Subject: kick-off, wind-up magnetic toy space rover

A consumer brand wants a small wind-up toy that looks like a planetary rover and climbs a fridge door by magnetism. It is a pocket-money gift for children from five up, and it also runs on a table. The brand will have 200,000 a year made under contract. This is a cheap product, so cost weighs on every choice.

Targets:
- No more than 90 mm long, 70 mm wide and 70 mm high, and no more than 40 g.
- On one winding, at least 0.3 m straight up a painted steel door, and at least 0.6 m on a smooth level table.
- Never faster than 100 mm/s, so that a child can follow it and catch it.
- Only soft parts may touch the door's paint.
- No batteries.

Children are rough with it. It must bear:
- a push of 45 N on top of the body, or at its outer side edge;
- a pull of 45 N on the winding grip;
- 0.05 N m from a child who goes on winding at the end;
- a sideways finger push of 10 N on anything that stands up from the body, without breaking.

Turning the grip the wrong way must do no harm.

It must pass EN 71-1 and ASTM F963. The rule that matters most is the one on magnets: a child must not be able to get one out.

The maker is a contract toy moulder. Assembly is by hand with small bench presses, and nobody will adjust toys one by one. There is no paint shop, so colour has to come some other way.

The designer's answer:

**1. What the door asks for**

At the 40 g limit the toy weighs 0.39 N. On 15 mm wheels that takes 0.39 × 7.5 = 2.9 mN m at the axle. The tyres must be pressed on by something much stronger than the weight, and the spring must still pull after 0.3 m. On the table the target is distance, which wants the opposite gearing.

**2. Magnets that hold without touching**

Two neodymium discs of 8 × 2 mm sit in bosses under the belly, between the axles. I estimate their pull at 2.1 N through 1.1 mm of plastic and 0.8 mm of air. Letting the magnets slide on the door would pull harder, but the door would then carry the bosses and the tyres would lose their grip. So the bosses stay 0.8 mm clear. The price is a low belly: this toy is for smooth surfaces, not carpet.

The rear axle drives. Nose up, the weight tips the toy away from the door and onto its lower wheels. If the weight acts 30 mm off the door, 0.39 × 30 / 29 = 0.4 N moves from front to rear. The front wheels keep about 0.55 N of their 0.95 N, and the driven pair has about 1.5 N to climb with.

**3. Wind from the top**

- *Spring axis across the hull, with a key at the side:* the fingers turn the key close to the door, and the 22 mm main gear stands on edge and fills the hull from floor to roof.
- *Upright spring with a knob on a mast:* the hand stays clear of the door, and the motor lies flat. It costs one crown gear to turn the drive through 90 degrees.

I take the upright spring. The mast also carries a camera head, which looks round as the toy runs.

**4. A spring that stops itself**

The strip is stainless 301, 4 × 0.2 mm and about 583 mm long. Wound solid on its hub it makes 17.5 turns, and let down it makes 12.75, so a winding is nearly 5 turns and needs no separate stop. Past the inner 85 mm, each coil is formed to reach a strain of 0.0062 when solid. With EI = 507 N mm², the torque is 507 × 2 × 0.0062 / 0.2 = 31 mN m. It falls by about 6 mN m a turn.

Two sprung pawls let the knob wind while the wheels stand still. Turned the wrong way on a slack spring, a ramp on the hub lifts the inner hook, which drops back a turn later.

**5. One ratio for door and table**

The train is 42:20, then 20:12, or 1:3.5. Each mast turn is 3.5 × 47.1 = 165 mm of travel.

| Ratio | Table, before losses | Door, at 40 g |
|---|---|---|
| 1:2.1 | 0.47 m, too short | 0.33 m |
| 1:3.5 | 0.78 m | 0.35 m |
| 1:5 | 1.12 m | 0.19 m, too short |

The door column assumes that 56% of the torque gets through coils and gears. Climbing then needs 2.9 × 3.5 / 0.56 = 18 mN m at the mast. This leaves out the rolling drag of tyres and axles under the magnets' 2.1 N: 0.3 mN m at the axle would use up the 0.05 m in hand.

**6. Holding the speed down**

The spring stores 17 mN m × 29.8 rad = 0.5 J. Unbraked and without losses, that could throw 40 g at 5 m/s. A friction pad brakes about the same at any speed, so a pad strong enough for a full spring stalls a half-spent one. A runaway escapement brakes harder the faster it runs. A nine-point star wheel, geared 1:24 from the mast, rattles a weighted zinc anchor. I estimate 80 mm/s fully wound. Nothing needs setting.

**7. Carrying the knob's pull past the motor**

The knob is pressed over 7.5 mm of a 2 mm mast of hardened boron steel. A grip of 5.1 mm would let go at about 56 N, short of the usual margin of 1.5 × 45 = 68 N; by length, 7.5 mm should hold 56 × 7.5 / 5.1 = 82 N. A 3.2 mm collar takes a pull to the motor cover, whose crossed ribs are 4 mm high. The upper hull's ribs bear on the cover, and two screws hold the hulls together. The deck's collar has a 9.4 mm bore, so the 8.6 mm knob passes through it and the finished motor can go in first.

**8. A body that reads as a rover**

Wings, a rear tray, lamps, a dish and the camera head make the character. The wings reach 12.5 mm beyond the skirt, so each has four ribs underneath, deepest at the skirt. With ribs 3.6 mm deep there, a wing tip would bear little more than 46 N for long, again short of 68 N. These are 5 mm deep, which raises the section modulus of a rib and its strip of wing from 5.3 to 9.0 mm³, or 1.7 times: 46 × 1.7 = 78 N. Blue and dark films give the colour without paint.

**9. Making the pieces**

- **Hulls, deck, dish, wheel hubs, magnet cap and motor case:** moulded ABS, which takes solvent cement. Walls are mostly 1 to 1.3 mm. Slides form the lamps, lenses, axle openings and dish face.
- **Main gear, crown gear, star wheel, spring hub, pawl plate, knob and camera head:** moulded acetal, for sliding and springing.
- **Two pinions and the governor gear:** moulded nylon, so that every gear pair is nylon on acetal. Gates lie in dimples 0.3 mm deep.
- **Tyres:** moulded TPE, stretched 3% over the hub and kept on by a bead.
- **Anchor:** die-cast zinc, for weight in little room.
- **Mast, crown spindle and axles:** steel wire, headed or extruded where stepped, knurled for the pressed parts and nickel plated.
- **Mainspring:** coiled strip. **Labels:** die-cut PET.
- **Bought:** two magnets, three 1.2 × 8 pins, two 2 × 8 screws.

**10. Order on the bench**

1. Press the crown gear on its spindle, the mast into the spring hub, and the axle pinion on the rear axle, each to its shoulder.
2. Press the pins into the motor base. Drop in the crown gear, star wheel, anchor and governor gear.
3. Cement the divider on and stand the mast in it. Push the spring from its sleeve into the open chamber, with both hooks in sight.
4. Press on the spindle pinion. Lay in the main gear and pawl plate, cement the cover and press on the knob.
5. Put the magnets in the lower hull and cement their cap. Crush pips take up the magnets' tolerance.
6. Drop the rear axle down the hull's open slots and lower the motor over it. A rib under the motor now backs up the magnet cap.
7. Push the front axle through and press on the wheels, with their tyres already fitted.
8. Cement the deck to the upper hull and the dish to the deck, stick on the labels, lower the top over the knob and drive the screws.
9. Clip on the camera head.

To reopen a reject, unclip the head and take out two screws. The magnets stay cemented in.

**11. Check against the brief**

| Target | Verdict |
|---|---|
| 90 × 70 × 70 mm | Met: 80.3 × 62 × 59.4 mm |
| 40 g | Estimated 30 to 35 g; to be weighed |
| 0.3 m up a door | Estimated 0.35 m at 40 g before rolling drag, so not shown; to be tested. If the drag passes 0.3 mN m, the toy must be lighter than 40 g or the spring stronger |
| 0.6 m on a table | Estimated 0.71 m, with 0.07 m off for losses; to be tested |
| 100 mm/s | Estimated 80 mm/s; to be tested |
| Soft contact only | Met when running on a flat door: only the tyres touch, and the bosses clear it by 0.8 mm, less 0.08 mm of axle play. Tyre squash under a pressing hand is still to be measured |
| No batteries, no paint, no adjusting | Met |
| 45 N on top and side edge | To be tested; I expect a wing tip to bear about 78 N for long |
| 45 N pull on the grip | To be tested; I expect about 82 N |
| 0.05 N m winding | 32 MPa in the mast; hooks and presses to be tested |
| 10 N finger push | 22 MPa in the dish's stem, 380 MPa in the mast with the push at the knob's top; to be tested. The camera head may slip round |
| Wrong-way winding | To be tested |
| EN 71-1, ASTM F963 | To be tested |
| No magnet out | Not proven: the cemented cap, the rib over it and the 1.1 mm boss floors must survive both standards' abuse tests |
| Cheap | Not costed |

A snapped wing has sharp edges, and a lost knob bares the end of a steel mast. Before release the wings, the knob's hold and the deck must all bear 1.5 × 45 = 68 N on test. The deck may lack that margin. The test has to show where it gives first, and from that how much thicker it must be there; the model below has no such thickening.

Of these weak spots I accept the first two:
- The dish's slender stem reaches ABS's limit near 20 N at the rim.
- There is no stop lever, so the child holds the knob or wheels until the toy is placed.
- There is no slip clutch, so pushing the toy hard along the floor loads the gear teeth. This one stays open: the tooth load at which the tyres slip must be worked out, and a clutch added if the teeth can't bear it.

design.py (build123d, millimetres) builds the pieces and their assembly, and ends with product, the parts list, where each made piece names the folder of its shop programs. Its other words: bodies: what moves as one, the first standing still; joins: how the copies of a body hold; joints: a tree, each at 0 in the pose drawn; stops: copies that meet at the end of a range; couples: gears, screws, belts and cables; followers: pushed along until they touch; rolls: how it runs on the floor; springs: their two ends; order: each copy with the way it comes from, and how far; show: about six seconds of the product at work; along: threaded on before the wire is fixed; pushed: stays until it is moved on; limbs: a latch, tab or flap that bends as part of its piece; yearly: how many are made in a year; spec: the ratings, loads, sizes and flows of such a product; drives: what moves each axis. Part 1 of 2:

FILE: design.py
"""Wind-up magnetic rover. x runs to its left, y to the rear, z up; the mast stands on the origin."""
from math import acos, asin, cos, degrees, hypot, pi, radians, sin, sqrt, tan

from build123d import *


DRAFT = 1
UP = (Align.CENTER, Align.CENTER, Align.MIN)
SIDES = (1, -1)

# Wheels and axles
TYRE_D, TYRE_W, TYRE_BORE, TYRE_EDGE = 15, 5.6, 10.3, 0.4  # the bore is stretched 3% over the hub
TREAD_PITCH, TREAD_W, TREAD_DEPTH, TREAD_BLOCKS, TREAD_SLANT = 1.3, 0.35, 0.25, 24, 30
HUB_D, HUB_WALL, HUB_DISH, HUB_WEB, HUB_EDGE = 10.6, 1, 2.6, 1.2, 0.25
HUB_BOSS_D, HUB_BOSS_SUNK = 4.4, 0.2
HUB_BORE_DEPTH, HUB_KNURL_L = 5, 4
HUB_RIBS, HUB_RIB_W, HUB_RIB_ROOT, HUB_RIB_R = 6, 0.6, 1.2, 3.2
BEAD_D, BEAD_W = 11.2, 1.2  # keeps the tyre on
TRACK = 45.6  # over the tyres
HUB_NOSE_X, HUB_NOSE_D = 15.1, 4  # sets the axles' end play
AXLE_Z, FRONT_Y = TYRE_D / 2, -13.5
SHAFT_D = 2
SHAFT_HOLE, SHAFT_CHAMFER = 2.15, 0.2
PRESS, HUB_PRESS = 0.05, 0.03  # interference on the knurls, in the gears and in the wheel hubs
LEAD_IN, CEMENT_GAP = 0.3, 0.1
CORNER_R, ROOT_R = 0.5, 0.25  # inside corners: half a wall between walls, a quarter at the roots of ribs
AXLE_L = 2 * (HUB_NOSE_X + HUB_BORE_DEPTH)
PINION_SEAT_D, SHAFT_COLLAR_D, SHAFT_COLLAR_H = 2.3, 3.2, 0.6  # the axle pinion passes clear over the wheel's knurl

# Clockwork: spring to axle 1:3.5, spring to star wheel 1:24
MODULE, FINE_MODULE = 0.5, 0.4  # the fine teeth are those from the governor gear to the star wheel
PRESSURE_ANGLE, BACKLASH, ADDENDUM, DEDENDUM, SHIFT = 20, 0.1, 1, 1.25, 0.3
MAIN_TEETH, SPINDLE_TEETH, CROWN_TEETH, AXLE_TEETH = 42, 20, 20, 12
RIM_TEETH, GOVERNOR_TEETH, PINION_TEETH = 30, 38, 10
REAR_Y = MODULE * (MAIN_TEETH + SPINDLE_TEETH) / 2
WINDING_TURNS = 5

# Lower hull
TUB_Z, TUB_STEP_Z, FLANGE_Z, SEAM_Z = 4.8, 13, 21.2, 22.7
TUB_HALF, TUB_FRONT, TUB_REAR, TUB_CORNER, TUB_EDGE = 14.5, -21.9, 25.7, 3, 0.9
TUB_DRAFT, TUB_STEP = 4, 0.4
TUB_WALL = 1
FLOOR_Z = TUB_Z + TUB_WALL
FLANGE = [(13, -25.8), (17.6, -20.6), (17.6, 25.4), (14.6, 28.2)]
SLOT_W, SLOT_TOP_W = 2.5, 3.6
SLOT_Z = AXLE_Z + (SLOT_W - SHAFT_HOLE) / 2  # the slots' floors are the lower halves of the rear axle's bearings
LAMP_PLATE_W, LAMP_PLATE_H, LAMP_PLATE_Y, LAMP_PLATE_Z, LAMP_PLATE_R = 19, 8, -25.1, 14.4, 1
LAMP_BAR_H, LAMP_BAR_T = 4.4, 0.3
LAMP_X, LAMP_Z, LAMP_D, LAMP_H, LAMP_EDGE, BEZEL_R, BEZEL_H = 5.8, 17.5, 4.4, 1.9, 0.7, 3.1, 0.7
MAGNET_D, MAGNET_H, MAGNET_X, MAGNET_Y, MAGNET_Z = 8, 2, 8.6, 2.4, 1.9  # 2.1 N on a painted door, six times the weight
MAGNET_BOSS_D, MAGNET_BOSS_Z, MAGNET_POCKET_D = 10.5, 0.8, 8.2
WELL_R, WELL_X, WELL_L = 4, 5.4, 4.4  # room for the axle pinion
SCREW_AT = [(-9.5, -18.4), (10, 21.9)]
SCREW_D, SCREW_L, SCREW_Z, SCREW_HOLE, SCREW_PILOT, SCREW_SINK_D, SCREW_BOSS_D = 2, 8, 6.8, 2.3, 1.6, 4.3, 6.5
POST_Z, POST_D, POST_CORE_D, POST_CORE_Z, POST_SEAT_H = 8, 4.2, 2.4, 17.2, 0.7
REST_Y, REST_W, RIB_T = -10.9, 8, 1.2  # the motor's front rest
CAP_T, CAP_D, CAP_HALF, CAP_W = 1.1, 10, 13.1, 2.5
CRUSH_H, CRUSH_D, CRUSH_R, CRUSH_PIPS = 0.3, 0.6, 2.8, 3  # take up the magnets' tolerance of 0.1
PLUG_L = FLOOR_Z - MAGNET_Z - MAGNET_H - CRUSH_H

# Upper hull
TOP_Z, SHELL_EDGE = 29, 0.4
SHELL_WALL, SKIRT_WALL, WING_RIM = 1, 1.3, 1.2
SKIRT = [(15.5, -24.9), (18.5, -21.4), (18.5, 26.6), (16, 29.1)]
WING = [(17.3, -17.6), (19.4, -17.6), (19.4, -20.8), (23.5, -20.8), (31, -11.4), (31, 18.5), (26.8, 23.3), (17.3, 23.3)]
WING_T = 2.4
WING_RIBS, WING_RIB_Y, WING_RIB_PITCH, WING_RIB_T, WING_RIB_Z = 4, -7.5, 8.5, 1, 23
WING_RIB_FOOT = (14, 20)  # the ribs keep their full depth between these, on both sides of the skirt
TRAY = [(18.5, 23.3), (18.3, 28), (16.8, 48.8), (14, 51.5)]
TRAY_T = 4.2
BUMPER = [(13.2, -27.3), (16.4, -23.6)]
BUMPER_H = 2.1
BLOCK_W, BLOCK_EDGE = 11.4, 1
LENS_PLATE_W, LENS_PLATE_H, LENS_PLATE_T, LENS_X, LENS_Z, LENS_D, LENS_H = 7.6, 3.8, 0.6, 1.7, 26.3, 2.4, 1.5
NOTCH_Y, NOTCH_W, NOTCH_DEPTH = -10, 2, 0.6
WING_LABEL = [(18.3, -15.8), (20.7, -15.8), (20.7, -19), (23.2, -19), (29.6, -11),
              (29.6, 17.6), (26, 21.8), (20.7, 21.8), (20.7, 19.3), (18.3, 19.3)]
PANEL = [(12, 30.8), (14.3, 32.9), (14.3, 46.3), (12, 48.6)]
LABEL_T, LABEL_PLAY = 0.1, 0.2
HATCHWAY = [(5.5, -21), (6.2, -15.6), (10.4, -13.6), (10.4, 17), (7.5, 19.5)]  # under the deck
PANEL_TAB_X, PANEL_TAB_W = 7.5, 1
GUTTER_Y, GUTTER_W, GUTTER_L, GUTTER_DEPTH = 27.2, 2, 28.4, 1
TRAY_LINES = [
    [(15.6, 28), (15.6, 33), (17, 33)], [(16.8, 34.5), (15.2, 34.5), (15.2, 44)], [(16.2, 35.3), (16.2, 43)],
    [(14.3, 31), (15.4, 30)], [(8.2, 49.3), (8.2, 50.5)], [(9, 49.9), (12.5, 49.9)]]
LINE_W, LINE_DEPTH = 0.4, 0.25
TAIL_HOLD_Y, TAIL_HOLD_L = 21, 10  # a rib that holds the motor's tail down

# Deck
DECK = [(11.7, -22.8), (15.6, -18.5), (15.6, 22), (12.4, 25.2)]
DECK_Z, DECK_DRAFT, DECK_EDGE = 31.4, 4, 0.3
DECK_WALL = 1.15
PLINTH_W, PLINTH_L, PLINTH_H, PLINTH_BEVEL_H, PLINTH_BEVEL = 20, 15, 1.7, 0.8, 1.4
COLLAR_D, COLLAR_BORE, COLLAR_Z = 11.8, 9.4, 35
BOX_W, BOX_L, BOX_Y, BOX_H, BOX_EDGE = 22.6, 8.4, 18.2, 2.2, 0.5
STUD_X, STUD_D, STUD_Z, STUD_RING_D, STUD_RING_H = 6.7, 2.4, 36.6, 5, 0.5
HATCH_W, HATCH_L, HATCH_H, HATCH_DOT_D = 4.6, 6.6, 0.4, 0.8
HATCH_DOTS = [(-1.2, -1.4), (1.2, -1.4), (0, -2.4)]
HATCH_WINDOW_Y, HATCH_WINDOW_W, HATCH_WINDOW_L = 1.7, 3.2, 1.6
HATCH_LINES = [[(1.7, 18.5), (0, 17.2)]]
BOX_LINES, BOX_DIMPLE_AT = [[(8.7, 16.2), (10.2, 14.9)]], (9.7, 21)
LUG_X, LUG_Y, LUG_W, LUG_L, LUG_H = 12.4, 16.2, 2.6, 2.2, 0.9
PIPE_Y, PIPE_W, PIPE_L, PIPE_H, PIPE_CLIPS_X = 13, 0.7, 19, 0.4, (1.3, 6.7, 9.3)
DECK_LINES = [
    [(4.4, -21.8), (4.4, -20.2), (5.4, -18.4), (5.4, -14.6), (4.3, -12.6), (4.3, -8)],
    [(6.4, -21.8), (6.4, -16), (7.3, -15.2), (7.3, -11)], [(7.3, -13.6), (14.8, -13.6)],
    [(12.2, -9.5), (12.2, -6.5), (10.9, -5), (10.9, 2.8)], [(14.7, -5), (12.7, -1.3), (12.7, 4.6), (10.6, 4.6)],
    [(10.6, 7), (12.5, 7)], [(11.5, -18), (12.8, -16.4)],
    [(4.3, -9.6), (3, -9.6), (2, -8.6), (0, -8.6)], [(3, 8.2), (3, 10.8), (7, 10.8)]]
DECK_RINGS = [(7.3, -9.8, 1.2), (12.2, -10.2, 0.7), (13.3, 7, 0.8)]
PEG_AT, PEG_D, PEG_L = [(12.4, -11.5), (12.4, 11.4)], 2, 1.4
PROP_X, PROP_L, PROP_T = 11.7, 15, 1.1  # ribs that carry the plinth

# Dish
FOOT_Y, FOOT_R, FOOT_H, FOOT_RIM, FOOT_DIP = -17, 4.9, 2.6, 0.7, 0.4
NECK_D, NECK_Z, GUSSET_T = 5.8, 36.2, 0.9
DISH_Y, DISH_Z, DISH_LEAN = -17.8, 42.2, 43
DISH_D, DISH_RIM_W, DISH_RIM_T, DISH_DEPTH, DISH_FLOOR_D, DISH_WALL = 15.2, 1, 0.9, 1.3, 9.6, 1.2
DISH_PAD_D, DISH_PAD_H, FEED_R, FEED_W, FEED_H, FEED_D, FEED_TIP_H = 8.4, 0.4, 3.4, 1.3, 1.2, 1.6, 1.5
STEM_D = 3.8
STEM_L, STEM_FLAT, STEM_FLAT_L = 3.7, 1.3, 1.1  # the whole stem stands in the neck, and two flats clock and stop it

# Mast, knob and camera head
KNOB_D, KNOB_TOP, KNOB_H, KNOB_SHOULDER, KNOB_NECK_D, KNOB_Z = 8.6, 59.4, 7.8, 0.7, 5, 47
KNOB_RIBS, KNOB_FLUTE, KNOB_CUP_D, KNOB_CUP_DEPTH, KNOB_EDGE = 40, 0.16, 5.4, 3.7, 0.5
MAST_Z, MAST_TOP = 14.9, 54.5  # the knob grips the top 7.5
HEAD_Z, HEAD_L, HEAD_H, HEAD_T, HEAD_CORNER = 43, 18, 6.2, 2.3, 0.7
HEAD_WAIST_L, HEAD_WAIST_H, HEAD_FRAME, HEAD_POCKET = 7, 7.2, 1, 1.3
HEAD_PAD_L, HEAD_PAD_H, HEAD_PAD_T, HEAD_RIBS, HEAD_RIB_L, HEAD_RIB_PITCH, HEAD_RIB_W = 8.6, 6.6, 0.4, 6, 7.6, 1, 0.7
HEAD_WINDOW_W, HEAD_WINDOW_H, HEAD_LINES_X = 2, 4.3, (5.2, 7.9)
CLIP_D, CLIP_H, CLIP_REACH = 3.6, 3.8, 1.2
CLIP_MOUTH, CLIP_GRIP, CLIP_RELIEF = 1.65, 0.15, 0.8
HEAD_Y = SHAFT_D / 2
CLIP_THROAT_Y = -sqrt((SHAFT_D - CLIP_GRIP) ** 2 - CLIP_MOUTH**2) / 2

# Motor case
CASE_Z, CASE_WALL, DIVIDER_Z, DIVIDER_REAR, COVER_TOP = 8.8, 1, 15.6, 12, 25.7
COVER_RIB_H, COVER_RIB_FLAT, COVER_RIB_R, COVER_RIB_TOE = 4, 6, 10, 2.4
CASE_R, TAIL_R, TAIL_ROOM_R, HOOD_TAIL_R = 12.4, 9.3, 8.2, 7
EAR_AT, EAR_D, CASE_PEG_D, CASE_PEG_L = [(9.6, 9.9), (-9.6, 9.9), (0, -13.4)], 3.8, 1.8, 3.8
EAR_HOLE, LEG_SOCKET = 2, 1.9  # the pins locate the divider, so its ears clear the pegs; the pegs locate the cover
SEAT_PEG_D, SEAT_PEG_L, EAR_CORE_L = 1.4, 1.5, 5
PORTS, PORT_D, PORT_R = 4, 4.4, 5.8
FORK_X, FORK_T, FORK_W, FORK_Z, WINDOW_L, WINDOW_PLAY = 12.6, 1.3, 4.8, 6.3, 7.5, 0.5
KEEPER_L = 10  # the rib over the magnet cap
FLOOR_PORTS = [(0, -7.8), (8.2, -1.5), (-4.6, 17.6), (-8, -1.3), (6.6, 5)]  # for greasing the governor
PIN_D, PIN_L, PIN_Z, PIN_GUIDE, PIN_HOLE, PIN_BOSS_D = 1.2, 8, 7.5, 1.3, 1.3, 3.2
PIN_SEAT = 0.99 * PIN_D  # as tight as ABS bears for good; blind holes in the divider hold the pins' tops as well
SPINDLE_D, SPINDLE_BODY_D, SPINDLE_HOLE, SPINDLE_BOSS_D = 1.5, 2.3, 1.6, 3.6
END_PLAY = 0.15
TRAIN_Z, TRAIN_TOP = 10.4, 14.55  # the governor runs between these faces
CHAMBER_Z = DIVIDER_Z + CASE_WALL
CHAMBER_R, CHAMBER_H, CHAMBER_WALL = 9.7, 4.3, 1.1
CHAMBER_TOP = CHAMBER_Z + CHAMBER_H
HOOK_POST_D, HOOK_GAP = 1.7, 1

# Mainspring, hub and ratchet
SPRING_W, SPRING_T, HALF_TURNS, PACKED_HALF_TURNS, PACK_R = 4, 0.2, 25, 15, 7.75
SPRING_STRAIN = 0.0062  # when wound solid; the strip springs back from 0.007
SPRING_EASED_L = 85  # the inner end is formed tighter, down to half that strain, since the next turns ride over its hook
OUTER_HOOK, OUTER_HOOK_R, OUTER_LEG = 180, 1, 0.5
INNER_HOOK, INNER_HOOK_R, INNER_LEG, INNER_WRAP, INNER_GRIP = 110, 0.9, 0.1, 90, 10
MAIN_Z, MAIN_H, MAIN_WEB, MAIN_BORE = CHAMBER_TOP + END_PLAY, 2.9, 1, 4.6
ARBOR_R, ARBOR_CONE, ARBOR_TOP = 3.4, 0.7, 24.25
LIP_R, LIP_ANGLE, RAMP_ANGLE = 0.75, 125, 115
JOURNAL_D, JOURNAL_FLATS, JOURNAL_TOP = 4.5, 3.6, ARBOR_TOP - SHAFT_COLLAR_H
RATCHET_TEETH, RATCHET_PLAY, RATCHET_FACE = 24, 0.08, (5.85, 6.6)  # the face that a pawl pushes on, from tip to root
RATCHET_LEAD = 0.6
PAWL_Y, PAWL_T, PAWL_ROOT_X, PAWL_TIP_X, PAWL_SPOKE_W, PAWL_H, PAWL_HUB_D = 5.7, 0.8, 2.7, -5.2, 1.2, 1.5, 6.4
PAWL_Z = MAIN_Z + MAIN_WEB + END_PLAY
PAWL_DISC_R = ARBOR_R + CASE_WALL / 2
RATCHET_ROOT_R = hypot(PAWL_TIP_X - RATCHET_PLAY, RATCHET_FACE[1])

# Gears and escapement
GEAR_T, RIM_T, GEAR_HUB_D = 1.2, 1.6, 3.6
GEAR_FOOT, GEAR_TOP = TRAIN_Z + END_PLAY, TRAIN_TOP - END_PLAY
CROWN_R_IN, CROWN_R_OUT = 4.9, 6
CROWN_Z = AXLE_Z + MODULE * (AXLE_TEETH / 2 + SHIFT + DEDENDUM)
CROWN_TOP = CROWN_Z + RIM_T
AXLE_PINION_X, AXLE_PINION_W = 4.2, 2.4
GOVERNOR_WHEEL_Z = GEAR_TOP - GEAR_T
STAR_POINTS, STAR_TIP_R, STAR_ROOT_R, STAR_LAND, STAR_T = 9, 6, 4.5, 0.3, 1.4
STAR_BEARING, ANCHOR_BEARING, ANCHOR_DISTANCE, ANCHOR_SWING = 292, 180, 7.6, 10
PALLET_SPAN, PALLET_AT_R, PALLET_R = 60, 6.05, 0.4  # 0.2 of drop at each pallet, and 0.35 of lock
ANCHOR_ARM_W, ANCHOR_HUB_D = 1.1, 2.7
BOBS = [(8.2, -72, 3.6, 2.3), (4.8, 95, 3, 3.8)]  # weight and counterweight: reach, bearing, diameter, height
STOP_D, STOP_H = 1.4, 2.6
GATE_R, MAIN_GATE_R, HUB_GATE_R, AXLE_GATE_R = 3.2, 3.8, 2.3, 1.85
GATES, DIMPLE_D, DIMPLE_DEPTH = 3, 1.1, 0.3  # the gates' pips lie sunk in dimples


def polar(r, angle, centre=(0, 0)):
    return centre[0] + r * cos(radians(angle)), centre[1] + r * sin(radians(angle))


CROWN_AT = (0, REAR_Y)
GOVERNOR_AT = polar(MODULE * (RIM_TEETH + PINION_TEETH) / 2, 270, CROWN_AT)
STAR_AT = polar(FINE_MODULE * (GOVERNOR_TEETH + PINION_TEETH) / 2, STAR_BEARING, GOVERNOR_AT)
ANCHOR_AT = polar(ANCHOR_DISTANCE, ANCHOR_BEARING, STAR_AT)
PIN_AT = [GOVERNOR_AT, STAR_AT, ANCHOR_AT]
STOP_AT = [polar(r, ANCHOR_BEARING + a + way * (ANCHOR_SWING + 2 * degrees(asin((d + STOP_D) / 4 / r))), ANCHOR_AT)
           for (r, a, d, _), way in zip(BOBS, SIDES)]


# ---------------------------------------------------------------- sketches

def level(z):
    return Plane.XY.offset(z)


def facing_front(y):
    """Sketch plane with x across and y up, whose normal points forward."""
    return Plane.XZ.offset(-y)


def both(points):
    """The points and their mirror images on the other side."""
    return [(side * x, y) for x, y in points for side in SIDES]


def outline(points, z=0, grow=0, side=1):
    """A polygon at height z; side -1 mirrors it, side 0 closes it with its mirror image."""
    corners = [(side * x, y) for x, y in points][::side] if side else [*points, *[(-x, y) for x, y in reversed(points)]]
    with BuildSketch(level(z)) as sketch:
        Polygon(*corners, align=None)
        if grow:
            offset(amount=grow, kind=Kind.INTERSECTION)
    return sketch.sketch


def discs(places, d, z):
    with BuildSketch(level(z)) as sketch:
        with Locations(*places):
            Circle(d / 2)
    return sketch.sketch


def panel_lines(lines, z, rings=()):
    """Engraved lines and rings, the same on both sides."""
    with BuildSketch(level(z)) as sketch:
        for line in lines:
            for a, b in zip(line, line[1:]):
                with Locations(((a[0] + b[0]) / 2, (a[1] + b[1]) / 2)):
                    run = Vector(b) - Vector(a)
                    Rectangle(run.length + LINE_W / 2, LINE_W, rotation=Vector(1, 0).get_signed_angle(run, Vector(0, 0, 1)))
        for x, y, r in rings:
            with Locations((x, y)):
                Circle(r + LINE_W / 2)
                Circle(r - LINE_W / 2, mode=Mode.SUBTRACT)
        mirror(about=Plane.YZ)
    return sketch.sketch


def tub_section(z, grow=0):
    """The tub's drafted outline at height z."""
    grow += (z - TUB_Z) * tan(radians(TUB_DRAFT))
    with BuildSketch(level(z)) as sketch:
        with Locations((0, (TUB_FRONT + TUB_REAR) / 2)):
            RectangleRounded(2 * (TUB_HALF + grow), TUB_REAR - TUB_FRONT + 2 * grow, TUB_CORNER + grow)
    return sketch.sketch


def case_sections(z, grow=0, ears=True, tail_r=TAIL_R):
    """The motor case's outline as its drum, its tail and its ears."""
    with BuildSketch(level(z)) as tail:
        with Locations((0, REAR_Y / 2)):
            SlotCenterToCenter(REAR_Y, 2 * (tail_r + grow), rotation=90)
    return [discs([(0, 0)], 2 * (CASE_R + grow), z), tail.sketch] + [discs(EAR_AT, EAR_D + 2 * grow, z)] * ears


def half_tooth(teeth, r, shift=0, module=MODULE):
    """Half the angle, in degrees, that an involute tooth takes at radius r."""
    involute = lambda a: tan(a) - a
    alpha, pitch_r = radians(PRESSURE_ANGLE), module * teeth / 2
    thinning = {PINION_TEETH: 0, RIM_TEETH: BACKLASH, GOVERNOR_TEETH: BACKLASH}.get(teeth, BACKLASH / 2)  # the smallest pinions keep their tip lands
    thick = module * (pi / 2 + 2 * shift * tan(alpha)) - thinning
    return degrees(thick / 2 / pitch_r + involute(alpha) - involute(acos(min(1, pitch_r * cos(alpha) / r))))


def tip_r(teeth, shift=0, module=MODULE):
    return module * (teeth / 2 + shift + ADDENDUM)


def gear_section(teeth, z, shift=0, module=MODULE):
    """An involute spur gear with a tooth on +x."""
    pitch_r = module * teeth / 2
    root, tip = pitch_r + module * (shift - DEDENDUM), tip_r(teeth, shift, module)
    start = max(root, pitch_r * cos(radians(PRESSURE_ANGLE)))
    flank = [(r, half_tooth(teeth, r, shift, module)) for r in (start, (start + tip) / 2, tip)]
    with BuildLine() as tooth:
        for way in SIDES:
            ThreePointArc(*[polar(r, way * a) for r, a in flank])
            if start > root:
                Line(polar(root, way * flank[0][1]), polar(start, way * flank[0][1]))
        Line(polar(tip, -flank[2][1]), polar(tip, flank[2][1]))
        Line(polar(root, flank[0][1]), polar(root, 360 / teeth - flank[0][1]))
    with BuildSketch(level(z)) as sketch:
        make_face([edge.rotate(Axis.Z, 360 * k / teeth) for k in range(teeth) for edge in tooth.edges()])
    return sketch.sketch


def crown_tooth_section(r):
    """A crown tooth at radius r: the rack tooth that rolls on the axle pinion there."""
    rolling_r = r * AXLE_TEETH / CROWN_TEETH
    slope = tan(acos(MODULE * AXLE_TEETH / 2 * cos(radians(PRESSURE_ANGLE)) / rolling_r))
    half = pi * r / CROWN_TEETH - rolling_r * radians(half_tooth(AXLE_TEETH, rolling_r, SHIFT)) - BACKLASH / 2
    heights = (AXLE_Z + MODULE * (AXLE_TEETH / 2 + SHIFT - ADDENDUM), CROWN_Z)
    flank = [(half + (z - AXLE_Z - rolling_r) * slope, z) for z in heights]
    with BuildSketch(Plane.YZ.offset(r)) as sketch:
        Polygon(*flank, *[(-y, z) for y, z in reversed(flank)], align=None)
    return sketch.sketch


def turned(points):
    """An upright section of (radius, z), to revolve about z or to draw out as a rib."""
    with BuildSketch(Plane.XZ) as sketch:
        Polygon(*points, align=None)
    return sketch.sketch


def top_edges(builder):
    return builder.faces().filter_by(Plane.XY).sort_by(Axis.Z)[-1].outer_wire().edges()


def hollow(sections, height):
    """Cuts one drafted room upward from the sections, with every corner rounded."""
    with BuildPart(mode=Mode.PRIVATE) as room:
        for section in sections:
            extrude(section, height, taper=DRAFT)
        fillet(room.edges() - room.edges().group_by(Axis.Z)[0], CORNER_R)
    add(room.part, mode=Mode.SUBTRACT)


def roots(builder, z):
    """The edges along which ribs and bosses stand on a wall's face at height z."""
    faces = [face for face in builder.faces().filter_by(Plane.XY) if abs(face.center().Z - z) < 0.01]
    return ShapeList(edge for face in faces for wire in face.inner_wires() for edge in wire.edges())


def lead_in(places, d, z, way, size=LEAD_IN):
    """Chamfers the mouths of holes that run up (way 1) or down (way -1) from height z."""
    extrude(discs(places, d + 2 * size, z), way * 1.5 * size, taper=45, mode=Mode.SUBTRACT)


def pressed_bore(shaft_d, mouth_z, end_z, press=PRESS):
    """Cuts the bore for a knurled shaft along z, with a lead-in at its mouth."""
    r, lead = (shaft_d - press) / 2, SHAFT_CHAMFER if end_z > mouth_z else -SHAFT_CHAMFER
    revolve(turned([(0, mouth_z), (r + SHAFT_CHAMFER, mouth_z), (r, mouth_z + lead), (r, end_z), (0, end_z)]), Axis.Z, mode=Mode.SUBTRACT)


def pegs(places, d, z, length):
    """Drafted pegs with a lead-in at their tips."""
    top = d / 2 - length * tan(radians(DRAFT / 2))
    with BuildPart(mode=Mode.PRIVATE) as peg:
        revolve(turned([(0, z), (d / 2, z), (top, z + length - LEAD_IN), (top - LEAD_IN, z + length), (0, z + length)]), Axis.Z)
    return [Pos(*place) * peg.part for place in places]


def rib(points, t, root):
    """A rib with that outline in x and z, t thick on its root plane and drafted away from it."""
    with BuildPart(mode=Mode.PRIVATE) as blade:
        extrude(turned(points), t / 2, both=True)
        draft(blade.faces().filter_by(Axis.Y), root, DRAFT / 2)
    return blade.part


def running_bore(d, foot_z, top_z):
    """Cuts a bore along z with a lead-in at its foot."""
    pressed_bore(d, foot_z, top_z, 0)


def ease(r, z, way, size=LEAD_IN):
    """Chamfers whatever reaches radius r on the face at height z, which looks up (way 1) or down (way -1)."""
    revolve(turned([(r - size, z), (r + size, z), (r + size, z - 2 * way * size)]), Axis.Z, mode=Mode.SUBTRACT)


def gate_places(r, count=GATES):
    return [polar(r, 180 + 360 * k / count) for k in range(count)]


def gate_dimples(r, z, way, count=GATES):
    """Sinks the gates below the face at height z, which looks up (way 1) or down (way -1)."""
    extrude(discs(gate_places(r, count), DIMPLE_D, z), -way * DIMPLE_DEPTH, taper=15, mode=Mode.SUBTRACT)


def flatted(d, flats, z):
    """A round with two flats."""
    with BuildSketch(level(z)) as sketch:
        Circle(d / 2)
        Rectangle(flats, d, mode=Mode.INTERSECT)
    return sketch.sketch


# ---------------------------------------------------------------- hulls and trim

def tub_skin():
    """The lower hull before it is hollowed."""
    with BuildPart() as tub:
        extrude(tub_section(TUB_Z), TUB_STEP_Z - TUB_Z, taper=-TUB_DRAFT)
        fillet(tub.edges().group_by(Axis.Z)[0], TUB_EDGE)
        extrude(tub_section(TUB_STEP_Z, TUB_STEP), FLANGE_Z - TUB_STEP_Z, taper=-TUB_DRAFT)
        extrude(outline(FLANGE, FLANGE_Z, side=0), SEAM_Z - FLANGE_Z)
        # Magnet bosses, and the well under the axle pinion
        extrude(discs(both([(MAGNET_X, MAGNET_Y)]), MAGNET_BOSS_D, TUB_Z), MAGNET_BOSS_Z - TUB_Z, taper=DRAFT)
        fillet(tub.edges().group_by(Axis.Z)[0], TUB_EDGE)
        with Locations((WELL_X, REAR_Y, AXLE_Z)):
            Cylinder(WELL_R + TUB_WALL, WELL_L + 2 * TUB_WALL, rotation=(0, 90, 0))
        # Lamp plate under the flange, with two lamps in hexagonal bezels and a bar between them
        with BuildSketch(facing_front(LAMP_PLATE_Y)):
            with Locations((0, LAMP_PLATE_Z)):
                RectangleRounded(LAMP_PLATE_W, LAMP_PLATE_H, LAMP_PLATE_R, align=(Align.CENTER, Align.MIN))
        extrude(amount=LAMP_PLATE_Y - TUB_FRONT)
        with BuildSketch(facing_front(LAMP_PLATE_Y)):
            with Locations((0, LAMP_Z)):
                Rectangle(2 * LAMP_X, LAMP_BAR_H)
        extrude(amount=LAMP_BAR_T)
        with BuildSketch(facing_front(LAMP_PLATE_Y)):
            with Locations(*both([(LAMP_X, LAMP_Z)])):
                RegularPolygon(BEZEL_R, 6)
        extrude(amount=BEZEL_H)
        with BuildSketch(facing_front(LAMP_PLATE_Y)):
            with Locations(*both([(LAMP_X, LAMP_Z)])):
                Circle(LAMP_D / 2)
        extrude(amount=LAMP_H)
        fillet(tub.edges().group_by(Axis.Y)[0], LAMP_EDGE)
    return tub.part


def lamp_room(wall):
    """The hollow behind the lamp plate, open at the top."""
    with BuildPart() as room:
        with BuildSketch(Plane((0, LAMP_PLATE_Y + wall, SEAM_Z))):
            Rectangle(LAMP_PLATE_W - 2 * wall, LAMP_PLATE_H, align=(Align.CENTER, Align.MIN))
        extrude(amount=LAMP_PLATE_Z + wall - SEAM_Z, taper=DRAFT)
    return room.part


def make_lower_hull():
    with BuildPart() as hull:
        add(tub_skin())
        # Hollow, with the pinion's well and the magnets' pockets
        for z, grow in ((FLOOR_Z, 0), (TUB_STEP_Z + TUB_WALL, TUB_STEP)):
            extrude(tub_section(z, grow - TUB_WALL), SEAM_Z - z, taper=-TUB_DRAFT, mode=Mode.SUBTRACT)
        add(lamp_room(TUB_WALL), mode=Mode.SUBTRACT)
        with Locations((WELL_X, REAR_Y, AXLE_Z)):
            Cylinder(WELL_R, WELL_L, rotation=(0, 90, 0), mode=Mode.SUBTRACT)
        extrude(discs(both([(MAGNET_X, MAGNET_Y)]), MAGNET_POCKET_D, MAGNET_Z), FLOOR_Z - MAGNET_Z, taper=-DRAFT / 2, mode=Mode.SUBTRACT)
        lead_in(both([(MAGNET_X, MAGNET_Y)]), MAGNET_POCKET_D, FLOOR_Z, -1)
        # Seats and pegs for the motor
        extrude(discs(EAR_AT[:2], EAR_D - 1, FLOOR_Z), CASE_Z - FLOOR_Z, taper=DRAFT)
        extrude(discs(EAR_AT[:2], SEAT_PEG_D, CASE_Z), SEAT_PEG_L, taper=2 * DRAFT)
        with BuildSketch(level(FLOOR_Z)):
            with Locations((0, REST_Y)):
                Rectangle(REST_W, RIB_T)
        extrude(amount=CASE_Z - FLOOR_Z, taper=DRAFT)
        # Sunk screw seats, with sockets that locate the upper hull's posts
        extrude(discs(SCREW_AT, SCREW_BOSS_D, FLOOR_Z), POST_Z + POST_SEAT_H - FLOOR_Z, taper=DRAFT)
        extrude(discs(SCREW_AT, POST_D + END_PLAY, POST_Z), POST_SEAT_H, taper=-DECK_DRAFT, mode=Mode.SUBTRACT)
        extrude(discs(SCREW_AT, SCREW_SINK_D, TUB_Z), SCREW_Z - TUB_Z, taper=DRAFT, mode=Mode.SUBTRACT)
        extrude(discs(SCREW_AT, SCREW_HOLE, SCREW_Z), POST_Z - SCREW_Z, mode=Mode.SUBTRACT)
        # Front axle bearings, and the slots that the rear axle drops down
        with BuildSketch(Plane.YZ):
            with Locations((FRONT_Y, AXLE_Z)):
                Circle(SHAFT_HOLE / 2)
            with Locations((REAR_Y, SLOT_Z)):
                Circle(SLOT_W / 2)
                rise = SEAM_Z - SLOT_Z
                Polygon((-SLOT_W / 2, 0), (SLOT_W / 2, 0), (SLOT_TOP_W / 2, rise), (-SLOT_TOP_W / 2, rise), align=None)
        extrude(amount=TRACK / 2, both=True, mode=Mode.SUBTRACT)
    return hull.part


def make_magnet_cap():
    """Two hollow plugs on a bridge, cemented into the pockets; only their crush pips touch the magnets."""
    places = both([(MAGNET_X, 0)])
    with BuildPart() as cap:
        with BuildSketch():
            Rectangle(2 * MAGNET_X, CAP_W)
            with Locations(*places):
                Circle(CAP_D / 2)
            Rectangle(2 * CAP_HALF, CAP_D + 1, mode=Mode.INTERSECT)
        extrude(amount=CAP_T, taper=DRAFT)
        extrude(discs(places, MAGNET_POCKET_D, 0), -PLUG_L, taper=DRAFT)
        chamfer(cap.edges().group_by(Axis.Z)[0], SHAFT_CHAMFER)
        extrude(discs(places, MAGNET_POCKET_D - 2 * CAP_T, CAP_T), -PLUG_L, taper=DRAFT, mode=Mode.SUBTRACT)
        pips = [polar(CRUSH_R, 90 + 360 * k / CRUSH_PIPS, place) for place in places for k in range(CRUSH_PIPS)]
        extrude(discs(pips, CRUSH_D, -PLUG_L), -CRUSH_H, taper=35)
    return cap.part


def make_upper_hull():
    under = TOP_Z - SHELL_WALL
    nose_y = BUMPER[0][1]
    with BuildPart() as hull:
        # Skirt, wings and tray, with a bevel round their common top
        extrude(outline(SKIRT, TOP_Z, side=0), SEAM_Z - TOP_Z, taper=DRAFT)
        extrude(outline(TRAY, TOP_Z, side=0), -TRAY_T, taper=DRAFT)
        for side in SIDES:
            extrude(outline(WING, TOP_Z, side=side), -WING_T, taper=DRAFT)
        chamfer(top_edges(hull), SHELL_EDGE)
        # Bumper and twin-lens block
        extrude(outline(BUMPER, SEAM_Z, side=0), BUMPER_H)
        with BuildPart() as block:
            with Locations((0, (nose_y + BUMPER[1][1]) / 2, SEAM_Z)):
                Box(BLOCK_W, BUMPER[1][1] - nose_y, TOP_Z - SEAM_Z, align=UP)
            fillet([e for e in block.edges() if e.center().Y < BUMPER[1][1] - 1 and e.center().Z > SEAM_Z + 1], BLOCK_EDGE)
        with BuildSketch(facing_front(nose_y)):
            with Locations((0, LENS_Z)):
                RectangleRounded(LENS_PLATE_W, LENS_PLATE_H, SHELL_EDGE)
        extrude(amount=LENS_PLATE_T)
        with BuildSketch(facing_front(nose_y)):
            with Locations(*both([(LENS_X, LENS_Z)])):
                Circle(LENS_D / 2)
        extrude(amount=LENS_H)
        fillet(hull.edges().group_by(Axis.Y)[0], LENS_D / 3)
        # Hollow underside
        with BuildSketch(level(SEAM_Z), mode=Mode.PRIVATE) as nose_room:
            with Locations((0, nose_y + SHELL_WALL)):
                Rectangle(BLOCK_W - 2 * SHELL_WALL, BLOCK_W / 2, align=(Align.CENTER, Align.MIN))
        hollow([outline(SKIRT, SEAM_Z, -SKIRT_WALL, side=0), nose_room.sketch], under - SEAM_Z)
        tray_room = [(TRAY[1][0], SKIRT[-1][1] - SHELL_WALL), *TRAY[2:]]
        hollow([outline(tray_room, TOP_Z - TRAY_T, -SHELL_WALL, side=0)], TRAY_T - SHELL_WALL)
        for side in SIDES:
            hollow([outline(WING, TOP_Z - WING_T, -WING_RIM, side)], WING_T - SHELL_WALL)
        with Locations(*[(x, y, SEAM_Z) for x, y in both([(SKIRT[1][0], NOTCH_Y)])]):
            Box(2 * NOTCH_DEPTH, NOTCH_W, NOTCH_W + 1, align=UP, mode=Mode.SUBTRACT)
        # Ribs under the wings, deepest at the skirt; inside it they run on and hold the motor down
        inner, rim, wing_z = HATCHWAY[2][0], WING[4][0] - WING_RIM / 2, TOP_Z - WING_T
        with BuildPart(mode=Mode.PRIVATE) as wing_rib:
            add(rib([(inner, under), (inner, COVER_TOP), (CASE_R, COVER_TOP), *[(x, WING_RIB_Z) for x in WING_RIB_FOOT], (rim - 1.5 * WING_RIM, wing_z),
                     (rim, wing_z), (rim, under)], WING_RIB_T, Plane((0, 0, under), z_dir=(0, 0, -1))))
            with Locations(((inner + rim) / 2, 0, under)):
                Box(rim - inner, 2 * WING_RIB_T, ROOT_R, align=UP)
            fillet(wing_rib.edges().filter_by(Axis.X).group_by(Axis.Z)[-2].sort_by(Axis.Y)[1:-1], ROOT_R)
        with Locations(*[Location((0, WING_RIB_Y + k * WING_RIB_PITCH), turn) for k in range(WING_RIBS) for turn in (0, 180)]):
            add(wing_rib.part)
        # Screw posts, and the rib over the motor's tail
        extrude(discs(SCREW_AT, POST_D, POST_Z), under - POST_Z, taper=-DRAFT / 2)
        extrude(discs(SCREW_AT, SCREW_PILOT, POST_Z), SCREW_L, mode=Mode.SUBTRACT)
        lead_in(SCREW_AT, SCREW_PILOT, POST_Z, 1)
        extrude(discs(SCREW_AT, POST_CORE_D, TOP_Z), POST_CORE_Z - TOP_Z, taper=DRAFT / 2, mode=Mode.SUBTRACT)
        with BuildSketch(level(under)):
            with Locations((0, TAIL_HOLD_Y)):
                Rectangle(TAIL_HOLD_L, RIB_T)
        extrude(amount=COVER_TOP - under, taper=DRAFT)
        fillet(roots(hull, under), ROOT_R)
        # Holes for the knob and the deck's pegs
        extrude(outline(HATCHWAY, TOP_Z, side=0), -SHELL_WALL, mode=Mode.SUBTRACT)
        extrude(discs(both(PEG_AT), PEG_D + CEMENT_GAP, TOP_Z), -SHELL_WALL, mode=Mode.SUBTRACT)
        # Label recesses, the gutter behind the deck and the tray's panel lines
        for side in SIDES:
            extrude(outline(WING_LABEL, TOP_Z, LABEL_PLAY, side), -LABEL_T, mode=Mode.SUBTRACT)
        extrude(panel_section(TOP_Z, LABEL_PLAY), -LABEL_T, mode=Mode.SUBTRACT)
        with Locations((0, GUTTER_Y, TOP_Z - GUTTER_DEPTH - SHELL_WALL)):
            Box(GUTTER_L + SHELL_WALL, GUTTER_W + SHELL_WALL, SHELL_WALL, align=UP)
        trough = hull.edges(Select.LAST).filter_by(Axis.X).filter_by(lambda edge: edge.length > GUTTER_L)
        fillet([trough.sort_by(Axis.Z)[-1], trough.sort_by(Axis.Y)[-1]], CORNER_R)
        with Locations((0, GUTTER_Y, TOP_Z)):
            Box(GUTTER_L, GUTTER_W, 2 * GUTTER_DEPTH, mode=Mode.SUBTRACT)
        extrude(panel_lines(TRAY_LINES, TOP_Z), -LINE_DEPTH, mode=Mode.SUBTRACT)
    return hull.part


def panel_section(z, grow=0):
    """The dark panel, notched for two tabs at its rear edge."""
    with BuildSketch(level(z)) as sketch:
        add(outline(PANEL, 0, grow, side=0))
        with Locations(*both([(PANEL_TAB_X, PANEL[-1][1])])):
            Rectangle(PANEL_TAB_W - 2 * grow, PANEL_TAB_W - 2 * grow, mode=Mode.SUBTRACT)
    return sketch.sketch


def make_panel_label():
    with BuildPart() as label:
        extrude(panel_section(0), LABEL_T)
    return label.part


def make_left_wing_label():
    with BuildPart() as label:
        extrude(outline(WING_LABEL), LABEL_T)
    return label.part


def make_right_wing_label():
    with BuildPart() as label:
        add(make_left_wing_label())
        mirror(about=Plane.YZ, mode=Mode.REPLACE)
    return label.part


def deck_room():
    """The hollow under the deck, its plinth, its instrument box and the dish's foot."""
    under = DECK_Z - DECK_WALL
    with BuildPart() as room:
        extrude(outline(DECK, TOP_Z, -DECK_WALL, side=0), under - TOP_Z, taper=DECK_DRAFT)
        with BuildSketch(level(under)):
            Rectangle(PLINTH_W - 2 * DECK_WALL, PLINTH_L - 2 * DECK_WALL)
            with Locations((0, BOX_Y)):
                Rectangle(BOX_W - 2 * DECK_WALL, BOX_L - 2 * DECK_WALL)
            with Locations((0, FOOT_Y)):
                RegularPolygon(FOOT_R - DECK_WALL - LINE_DEPTH, 6)
        extrude(amount=BOX_H, taper=DECK_DRAFT)
    return room.part

def make_deck():
    under, plinth_z, box_z, foot_z = DECK_Z - DECK_WALL, DECK_Z + PLINTH_H, DECK_Z + BOX_H, DECK_Z + FOOT_H
    studs = both([(STUD_X, BOX_Y)])
    with BuildPart() as deck:
        extrude(outline(DECK, TOP_Z, side=0), DECK_Z - TOP_Z, taper=DECK_DRAFT)
        fillet(top_edges(deck), DECK_EDGE)
        extrude(panel_lines(DECK_LINES, DECK_Z, DECK_RINGS), -LINE_DEPTH, mode=Mode.SUBTRACT)
        # Pipe with its clips, and the lugs beside the instrument box
        with BuildSketch(level(DECK_Z)):
            with Locations((0, PIPE_Y)):
                Rectangle(PIPE_L, PIPE_W)
            with Locations(*both([(x, PIPE_Y) for x in PIPE_CLIPS_X])):
                Rectangle(PIPE_W, 2 * PIPE_W)
        extrude(amount=PIPE_H)
        with BuildSketch(level(DECK_Z)):
            with Locations(*both([(LUG_X, LUG_Y)])):
                Rectangle(LUG_W, LUG_L)
        extrude(amount=LUG_H, taper=15)
        # Instrument box with its hatch and two studs
        with BuildSketch(level(DECK_Z)):
            with Locations((0, BOX_Y)):
                Rectangle(BOX_W, BOX_L)
        extrude(amount=BOX_H, taper=DECK_DRAFT)
        chamfer(top_edges(deck), BOX_EDGE)
        with Locations((0, BOX_Y, box_z)):
            Box(HATCH_W, HATCH_L, HATCH_H, align=UP)
        with BuildSketch(Plane((0, BOX_Y, box_z + HATCH_H))):
            with Locations(*HATCH_DOTS):
                Circle(HATCH_DOT_D / 2)
            with Locations((0, HATCH_WINDOW_Y)):
                Rectangle(HATCH_WINDOW_W, HATCH_WINDOW_L)
        extrude(amount=-LINE_DEPTH, mode=Mode.SUBTRACT)
        extrude(panel_lines(HATCH_LINES, box_z + HATCH_H), -LINE_DEPTH, mode=Mode.SUBTRACT)
        extrude(panel_lines(BOX_LINES, box_z, [(STUD_X, BOX_Y, (STUD_RING_D + LINE_W) / 2 + 0.1)]), -LINE_DEPTH, mode=Mode.SUBTRACT)
        extrude(discs(both([BOX_DIMPLE_AT]), HATCH_DOT_D, box_z), -LINE_DEPTH, mode=Mode.SUBTRACT)
        extrude(discs(studs, STUD_RING_D, box_z), STUD_RING_H, taper=20)
        extrude(discs(studs, STUD_D, box_z), STUD_Z - box_z, taper=2 * DRAFT)
        fillet(deck.edges().group_by(Axis.Z)[-1], BOX_EDGE)
        # Bevelled plinth and the collar round the mast
        for z, inset in ((DECK_Z, 0), (plinth_z, PLINTH_H * tan(radians(DECK_DRAFT))), (plinth_z + PLINTH_BEVEL_H, PLINTH_BEVEL)):
            with BuildSketch(level(z)):
                Rectangle(PLINTH_W - 2 * inset, PLINTH_L - 2 * inset)
        loft(ruled=True)
        with BuildPart() as collar:
            extrude(discs([(0, 0)], COLLAR_D, plinth_z), COLLAR_Z - plinth_z, taper=DECK_DRAFT)
            fillet(top_edges(collar), DECK_EDGE)
        # Hexagonal foot of the dish, sunk inside its rim, with six gussets round its neck
        with BuildSketch(Plane((0, FOOT_Y, DECK_Z - LINE_DEPTH))):
            RegularPolygon(FOOT_R, 6)
        extrude(amount=FOOT_H + LINE_DEPTH, taper=2 * DRAFT)
        with BuildSketch(Plane((0, FOOT_Y, foot_z))):
            RegularPolygon(FOOT_R - FOOT_RIM, 6)
        extrude(amount=-FOOT_DIP, taper=DECK_DRAFT, mode=Mode.SUBTRACT)
        extrude(discs([(0, FOOT_Y)], NECK_D, foot_z - FOOT_DIP), NECK_Z - foot_z + FOOT_DIP, taper=2 * DRAFT)
        for angle in (0, 60, 120):
            with BuildSketch(Plane(Pos(0, FOOT_Y, foot_z) * Rot(Z=angle) * Rot(X=90))):
                toe, top = FOOT_R - GUSSET_T / 2, NECK_D / 2
                Polygon((-toe, 0), (-toe, -FOOT_DIP), (toe, -FOOT_DIP), (toe, 0), (top, NECK_Z - foot_z), (-top, NECK_Z - foot_z), align=None)
            extrude(amount=GUSSET_T / 2, both=True)
        # Hollow underside, pegs, ribs beside the plinth and the dish's socket
        add(deck_room(), mode=Mode.SUBTRACT)
        extrude(discs(both(PEG_AT), PEG_D, under), TOP_Z - PEG_L - under, taper=DRAFT / 2)
        chamfer(deck.edges().group_by(Axis.Z)[0], LEAD_IN)
        extrude(discs([(0, 0)], COLLAR_BORE, under + BOX_H), COLLAR_Z - under - BOX_H, taper=-DRAFT, mode=Mode.SUBTRACT)
        with BuildSketch(level(under)):
            with Locations(*both([(PROP_X, 0)])):
                Rectangle(PROP_T, PROP_L)
        extrude(amount=TOP_Z - under, taper=DRAFT)
        extrude(discs([(0, FOOT_Y)], STEM_D + CEMENT_GAP, NECK_Z), STEM_FLAT_L - STEM_L, taper=DRAFT / 2, mode=Mode.SUBTRACT)
        with BuildSketch(Plane((0, FOOT_Y, NECK_Z))):
            add(flatted(STEM_D + CEMENT_GAP / 2, 2 * STEM_FLAT + CEMENT_GAP, 0))
        extrude(amount=under - NECK_Z, mode=Mode.SUBTRACT)
        lead_in([(0, FOOT_Y)], STEM_D + CEMENT_GAP, NECK_Z, -1, END_PLAY)
    return deck.part


DISH_PLACE = Location((0, DISH_Y, DISH_Z), (90 - DISH_LEAN, 0, 0))
STEM_PLANE = Plane(DISH_PLACE.inverse() * Pos(0, FOOT_Y, NECK_Z))  # the top of the neck, as the dish sees it


def make_dish():
    """The bowl opens toward +z, with its rim on z = 0."""
    rim, floor, back = DISH_D / 2, DISH_FLOOR_D / 2, -DISH_DEPTH - DISH_WALL
    with BuildPart() as dish:
        # Stem from the foot of its socket up to the back of the bowl, with two flats at its end
        with BuildSketch(STEM_PLANE.offset(-STEM_L)):
            Circle(STEM_D / 2)
        extrude(amount=DISH_Z - NECK_Z + STEM_L)
        split(bisect_by=level(-DISH_DEPTH - DISH_WALL / 2), keep=Keep.BOTTOM)
        chamfer(dish.edges().filter_by(GeomType.CIRCLE).sort_by(Axis(STEM_PLANE.origin, STEM_PLANE.z_dir))[0], LEAD_IN)
        with BuildSketch(STEM_PLANE.offset(-STEM_L)):
            with Locations(*both([(STEM_FLAT + STEM_D / 2, 0)])):
                Rectangle(STEM_D, STEM_D)
        extrude(amount=STEM_FLAT_L, mode=Mode.SUBTRACT)
        with BuildSketch(Plane.XZ):
            with BuildLine():
                Polyline((rim - DISH_RIM_W, 0), (rim, 0), (rim, -DISH_RIM_T))
                RadiusArc((rim, -DISH_RIM_T), (floor, back), DISH_D)
                Polyline((floor, back), (0, back), (0, -DISH_DEPTH), (floor, -DISH_DEPTH))
                RadiusArc((floor, -DISH_DEPTH), (rim - DISH_RIM_W, 0), -DISH_D)
            make_face()
        revolve(axis=Axis.Z)
        fillet(dish.edges().filter_by(GeomType.CIRCLE).group_by(Axis.Z)[-1], SHELL_EDGE)
        # Raised pad and the three-spoke feed
        extrude(discs([(0, 0)], DISH_PAD_D, -DISH_DEPTH), DISH_PAD_H, taper=20)
        pad_z = DISH_PAD_H - DISH_DEPTH
        extrude(discs([(0, 0)], FEED_D, pad_z), FEED_TIP_H, taper=DECK_DRAFT)
        for angle in (60, 180, 300):
            with BuildSketch(Plane(Rot(Z=angle) * Plane.YZ.location)):
                with Locations((0, pad_z)):
                    Trapezoid(FEED_W, FEED_H, 75, align=(Align.CENTER, Align.MIN))
            with BuildSketch(Plane(Rot(Z=angle) * Plane.YZ.offset(FEED_R).location)):
                with Locations((0, pad_z)):
                    Trapezoid(FEED_W / 2, FEED_H / 3, 75, align=(Align.CENTER, Align.MIN))
            loft()
    return dish.part


def make_camera_head():
    face_y = HEAD_Y + HEAD_T
    with BuildPart() as head:
        with BuildSketch(facing_front(HEAD_Y)) as plate:
            Rectangle(HEAD_L, HEAD_H)
            chamfer(plate.vertices(), HEAD_CORNER)
            with BuildSketch() as waist:
                Rectangle(HEAD_WAIST_L + 2, HEAD_WAIST_H)
                chamfer(waist.vertices(), HEAD_CORNER)
        extrude(amount=-HEAD_T, taper=2 * DRAFT)
        # Ribbed pad and upright lines on the outer face
        with BuildSketch(facing_front(face_y)):
            Rectangle(HEAD_PAD_L, HEAD_PAD_H)
        extrude(amount=-HEAD_PAD_T, taper=20)
        with BuildSketch(facing_front(face_y + HEAD_PAD_T)):
            with GridLocations(0, HEAD_RIB_PITCH, 1, HEAD_RIBS):
                Rectangle(HEAD_RIB_L, HEAD_RIB_W)
        extrude(amount=-HEAD_PAD_T, taper=20)
        with BuildSketch(facing_front(face_y)):
            with Locations(*both([(x, 0) for x in HEAD_LINES_X])):
                Rectangle(LINE_W, HEAD_H - 2 * HEAD_CORNER)
        extrude(amount=LINE_DEPTH / 2, mode=Mode.SUBTRACT)
        # Pocket across the inner face, wider round the jaws so that they bend from its floor
        with BuildSketch(facing_front(HEAD_Y)):
            Rectangle(HEAD_L - 2 * HEAD_FRAME, HEAD_H - 2 * HEAD_FRAME)
            Rectangle(CLIP_D + 2 * CLIP_RELIEF, CLIP_H + 2 * CLIP_RELIEF)
        extrude(amount=-HEAD_POCKET, taper=2 * DRAFT, mode=Mode.SUBTRACT)
        # Window behind the jaws, through which the mould reaches their barbs
        bore, root = (SHAFT_D - CLIP_GRIP) / 2, HEAD_Y + HEAD_POCKET
        with BuildSketch(facing_front(root)):
            Rectangle(HEAD_WINDOW_W, HEAD_WINDOW_H)
        extrude(amount=-HEAD_T, taper=-2 * DRAFT, mode=Mode.SUBTRACT)
        # Two jaws with a flared mouth, whose barbs draw the mast against the frame
        with BuildSketch():
            with BuildLine():
                Polyline((bore, 0), (HEAD_WINDOW_W / 2, root), (CLIP_D / 2 + CLIP_GRIP / 2, root), (CLIP_D / 2, -CLIP_REACH),
                         (SHAFT_D / 2 + CLIP_GRIP, -CLIP_REACH), (CLIP_MOUTH / 2, CLIP_THROAT_Y))
                RadiusArc((CLIP_MOUTH / 2, CLIP_THROAT_Y), (bore, 0), -bore)
            make_face()
            mirror(about=Plane.YZ)
        extrude(amount=CLIP_H / 2, both=True)
    return head.part


def make_knob():
    height = KNOB_TOP - KNOB_Z
    grip_z = height - KNOB_H
    neck_z = grip_z - KNOB_SHOULDER
    lean = KNOB_H * tan(radians(DRAFT / 2))
    with BuildPart() as knob:
        revolve(turned([(0, 0), (KNOB_NECK_D / 2 - lean, 0), (KNOB_NECK_D / 2, neck_z), (KNOB_D / 2 - KNOB_SHOULDER, neck_z),
                        (KNOB_D / 2, grip_z), (KNOB_D / 2 - lean, height), (0, height)]), Axis.Z)
        fillet(top_edges(knob), KNOB_EDGE)
        # Flutes for the fingers
        with PolarLocations(KNOB_D / 2 + KNOB_FLUTE / 2, KNOB_RIBS, 180 / KNOB_RIBS):
            Cone(1.3 * KNOB_FLUTE, 2 * KNOB_FLUTE, height, align=UP, mode=Mode.SUBTRACT)
        extrude(discs([(0, 0)], KNOB_CUP_D, height), -KNOB_CUP_DEPTH, taper=2 * DRAFT, mode=Mode.SUBTRACT)
        pressed_bore(SHAFT_D, 0, MAST_TOP - KNOB_Z)
    return knob.part


# ---------------------------------------------------------------- wheels and shafts

def bead_section():
    """The ridge round the hub, with a ramp on each side for the tyre to ride over."""
    middle, foot = TYRE_W / 2, TYRE_BORE / 2 - END_PLAY
    return turned([(foot, middle - BEAD_W), (BEAD_D / 2, middle - BEAD_W / 2), (BEAD_D / 2, middle + BEAD_W / 2), (foot, middle + BEAD_W)])


def make_wheel_hub():
    """z runs outward from the tyre's inner face."""
    nose = HUB_NOSE_X - (TRACK / 2 - TYRE_W)
    web_z, boss_top = TYRE_W - HUB_DISH, TYRE_W - HUB_BOSS_SUNK
    with BuildPart() as hub:
        Cylinder(HUB_D / 2, TYRE_W, align=UP)
        revolve(bead_section(), Axis.Z)
        extrude(discs([(0, 0)], HUB_D - 2 * HUB_WALL, TYRE_W), -HUB_DISH, taper=2 * DRAFT, mode=Mode.SUBTRACT)
        fillet(hub.edges().group_by(Axis.Z)[-1], HUB_EDGE)
        extrude(discs([(0, 0)], HUB_D - 2 * HUB_WALL, 0), web_z - HUB_WEB, taper=2 * DRAFT, mode=Mode.SUBTRACT)
        # Centre boss, and the nose that runs against the hull
        extrude(discs([(0, 0)], HUB_BOSS_D, web_z), boss_top - web_z, taper=DRAFT)
        extrude(discs([(0, 0)], HUB_NOSE_D, web_z), nose - web_z, taper=DRAFT)
        for k in range(HUB_RIBS // 2):
            for z, reach, width in ((web_z, HUB_D / 2 - HUB_WALL, HUB_RIB_ROOT), (boss_top - HUB_BOSS_SUNK, HUB_RIB_R, HUB_RIB_W)):
                with BuildSketch(level(z)):
                    Rectangle(2 * reach, width, rotation=360 * k / HUB_RIBS)
            loft(ruled=True)
        pressed_bore(SHAFT_D, nose, nose + HUB_BORE_DEPTH, HUB_PRESS)
    return hub.part


def make_tyre():
    with BuildPart() as tyre:
        Cylinder(TYRE_D / 2, TYRE_W, align=UP)
        fillet(tyre.edges().filter_by(GeomType.CIRCLE), TYRE_EDGE)
        Cylinder(TYRE_BORE / 2, TYRE_W, align=UP, mode=Mode.SUBTRACT)
        revolve(bead_section(), Axis.Z, mode=Mode.SUBTRACT)
        # Tread: three grooves, and four rows of sipes that slant in turn
        with BuildSketch(Plane.XZ):
            with Locations(*[(TYRE_D / 2, TYRE_W / 2 + k * TREAD_PITCH) for k in (-1, 0, 1)]):
                Rectangle(2 * TREAD_DEPTH, TREAD_W)
        revolve(axis=Axis.Z, mode=Mode.SUBTRACT)
        sipes = [Rot(Z=360 * (k + row / 2) / TREAD_BLOCKS) * Pos(TYRE_D / 2, 0, TYRE_W / 2 + (row - 1.5) * TREAD_PITCH)
                 * Rot(X=TREAD_SLANT * (-1) ** row) for row in range(4) for k in range(TREAD_BLOCKS)]
        with Locations(*sipes):
            Box(1.6 * TREAD_DEPTH, TREAD_W, TREAD_PITCH + TREAD_W / 2, mode=Mode.SUBTRACT)
    return tyre.part


def shaft(steps):  # drawn plain, though each pressed seat has a straight knurl whose crests stand 0.05 proud
    """A headed shaft along z; steps are (diameter, where it ends) from the foot up."""
    starts = [0, *(end for _, end in steps)]
    with BuildPart() as rod:
        for (d, end), start in zip(steps, starts):
            extrude(discs([(0, 0)], d, start), end - start)
        rims = rod.edges().filter_by(GeomType.CIRCLE).group_by(Axis.Z)
        chamfer(rims[0] + rims[-1], SHAFT_CHAMFER)
    return rod.part


FRONT_AXLE_STEPS = [(SHAFT_D, AXLE_L)]
PINION_SEAT = AXLE_L / 2 + AXLE_PINION_X
REAR_AXLE_STEPS = [(SHAFT_D, PINION_SEAT - SHAFT_COLLAR_H), (SHAFT_COLLAR_D, PINION_SEAT),
                   (PINION_SEAT_D, PINION_SEAT + AXLE_PINION_W), (SHAFT_D, AXLE_L)]
MAST_STEPS = [(SHAFT_D, JOURNAL_TOP - MAST_Z), (SHAFT_COLLAR_D, ARBOR_TOP - MAST_Z), (SHAFT_D, MAST_TOP - MAST_Z)]
SPINDLE_Z = CASE_Z + END_PLAY
SPINDLE_STEPS = [(SPINDLE_D, CROWN_TOP - SPINDLE_Z), (SPINDLE_BODY_D, MAIN_Z - SPINDLE_Z), (SPINDLE_D, COVER_TOP - SPINDLE_Z)]


def make_front_axle():
    return shaft(FRONT_AXLE_STEPS)


def make_rear_axle():
    """With a raised seat for its pinion, and a collar that the pinion is pressed against."""
    return shaft(REAR_AXLE_STEPS)


def make_mast():
    """Its collar stops the spring hub, and takes a pull on the knob to the motor cover."""
    return shaft(MAST_STEPS)


def make_crown_spindle():
    """The crown gear and the pinion are pressed against the two shoulders of its body."""
    return shaft(SPINDLE_STEPS)
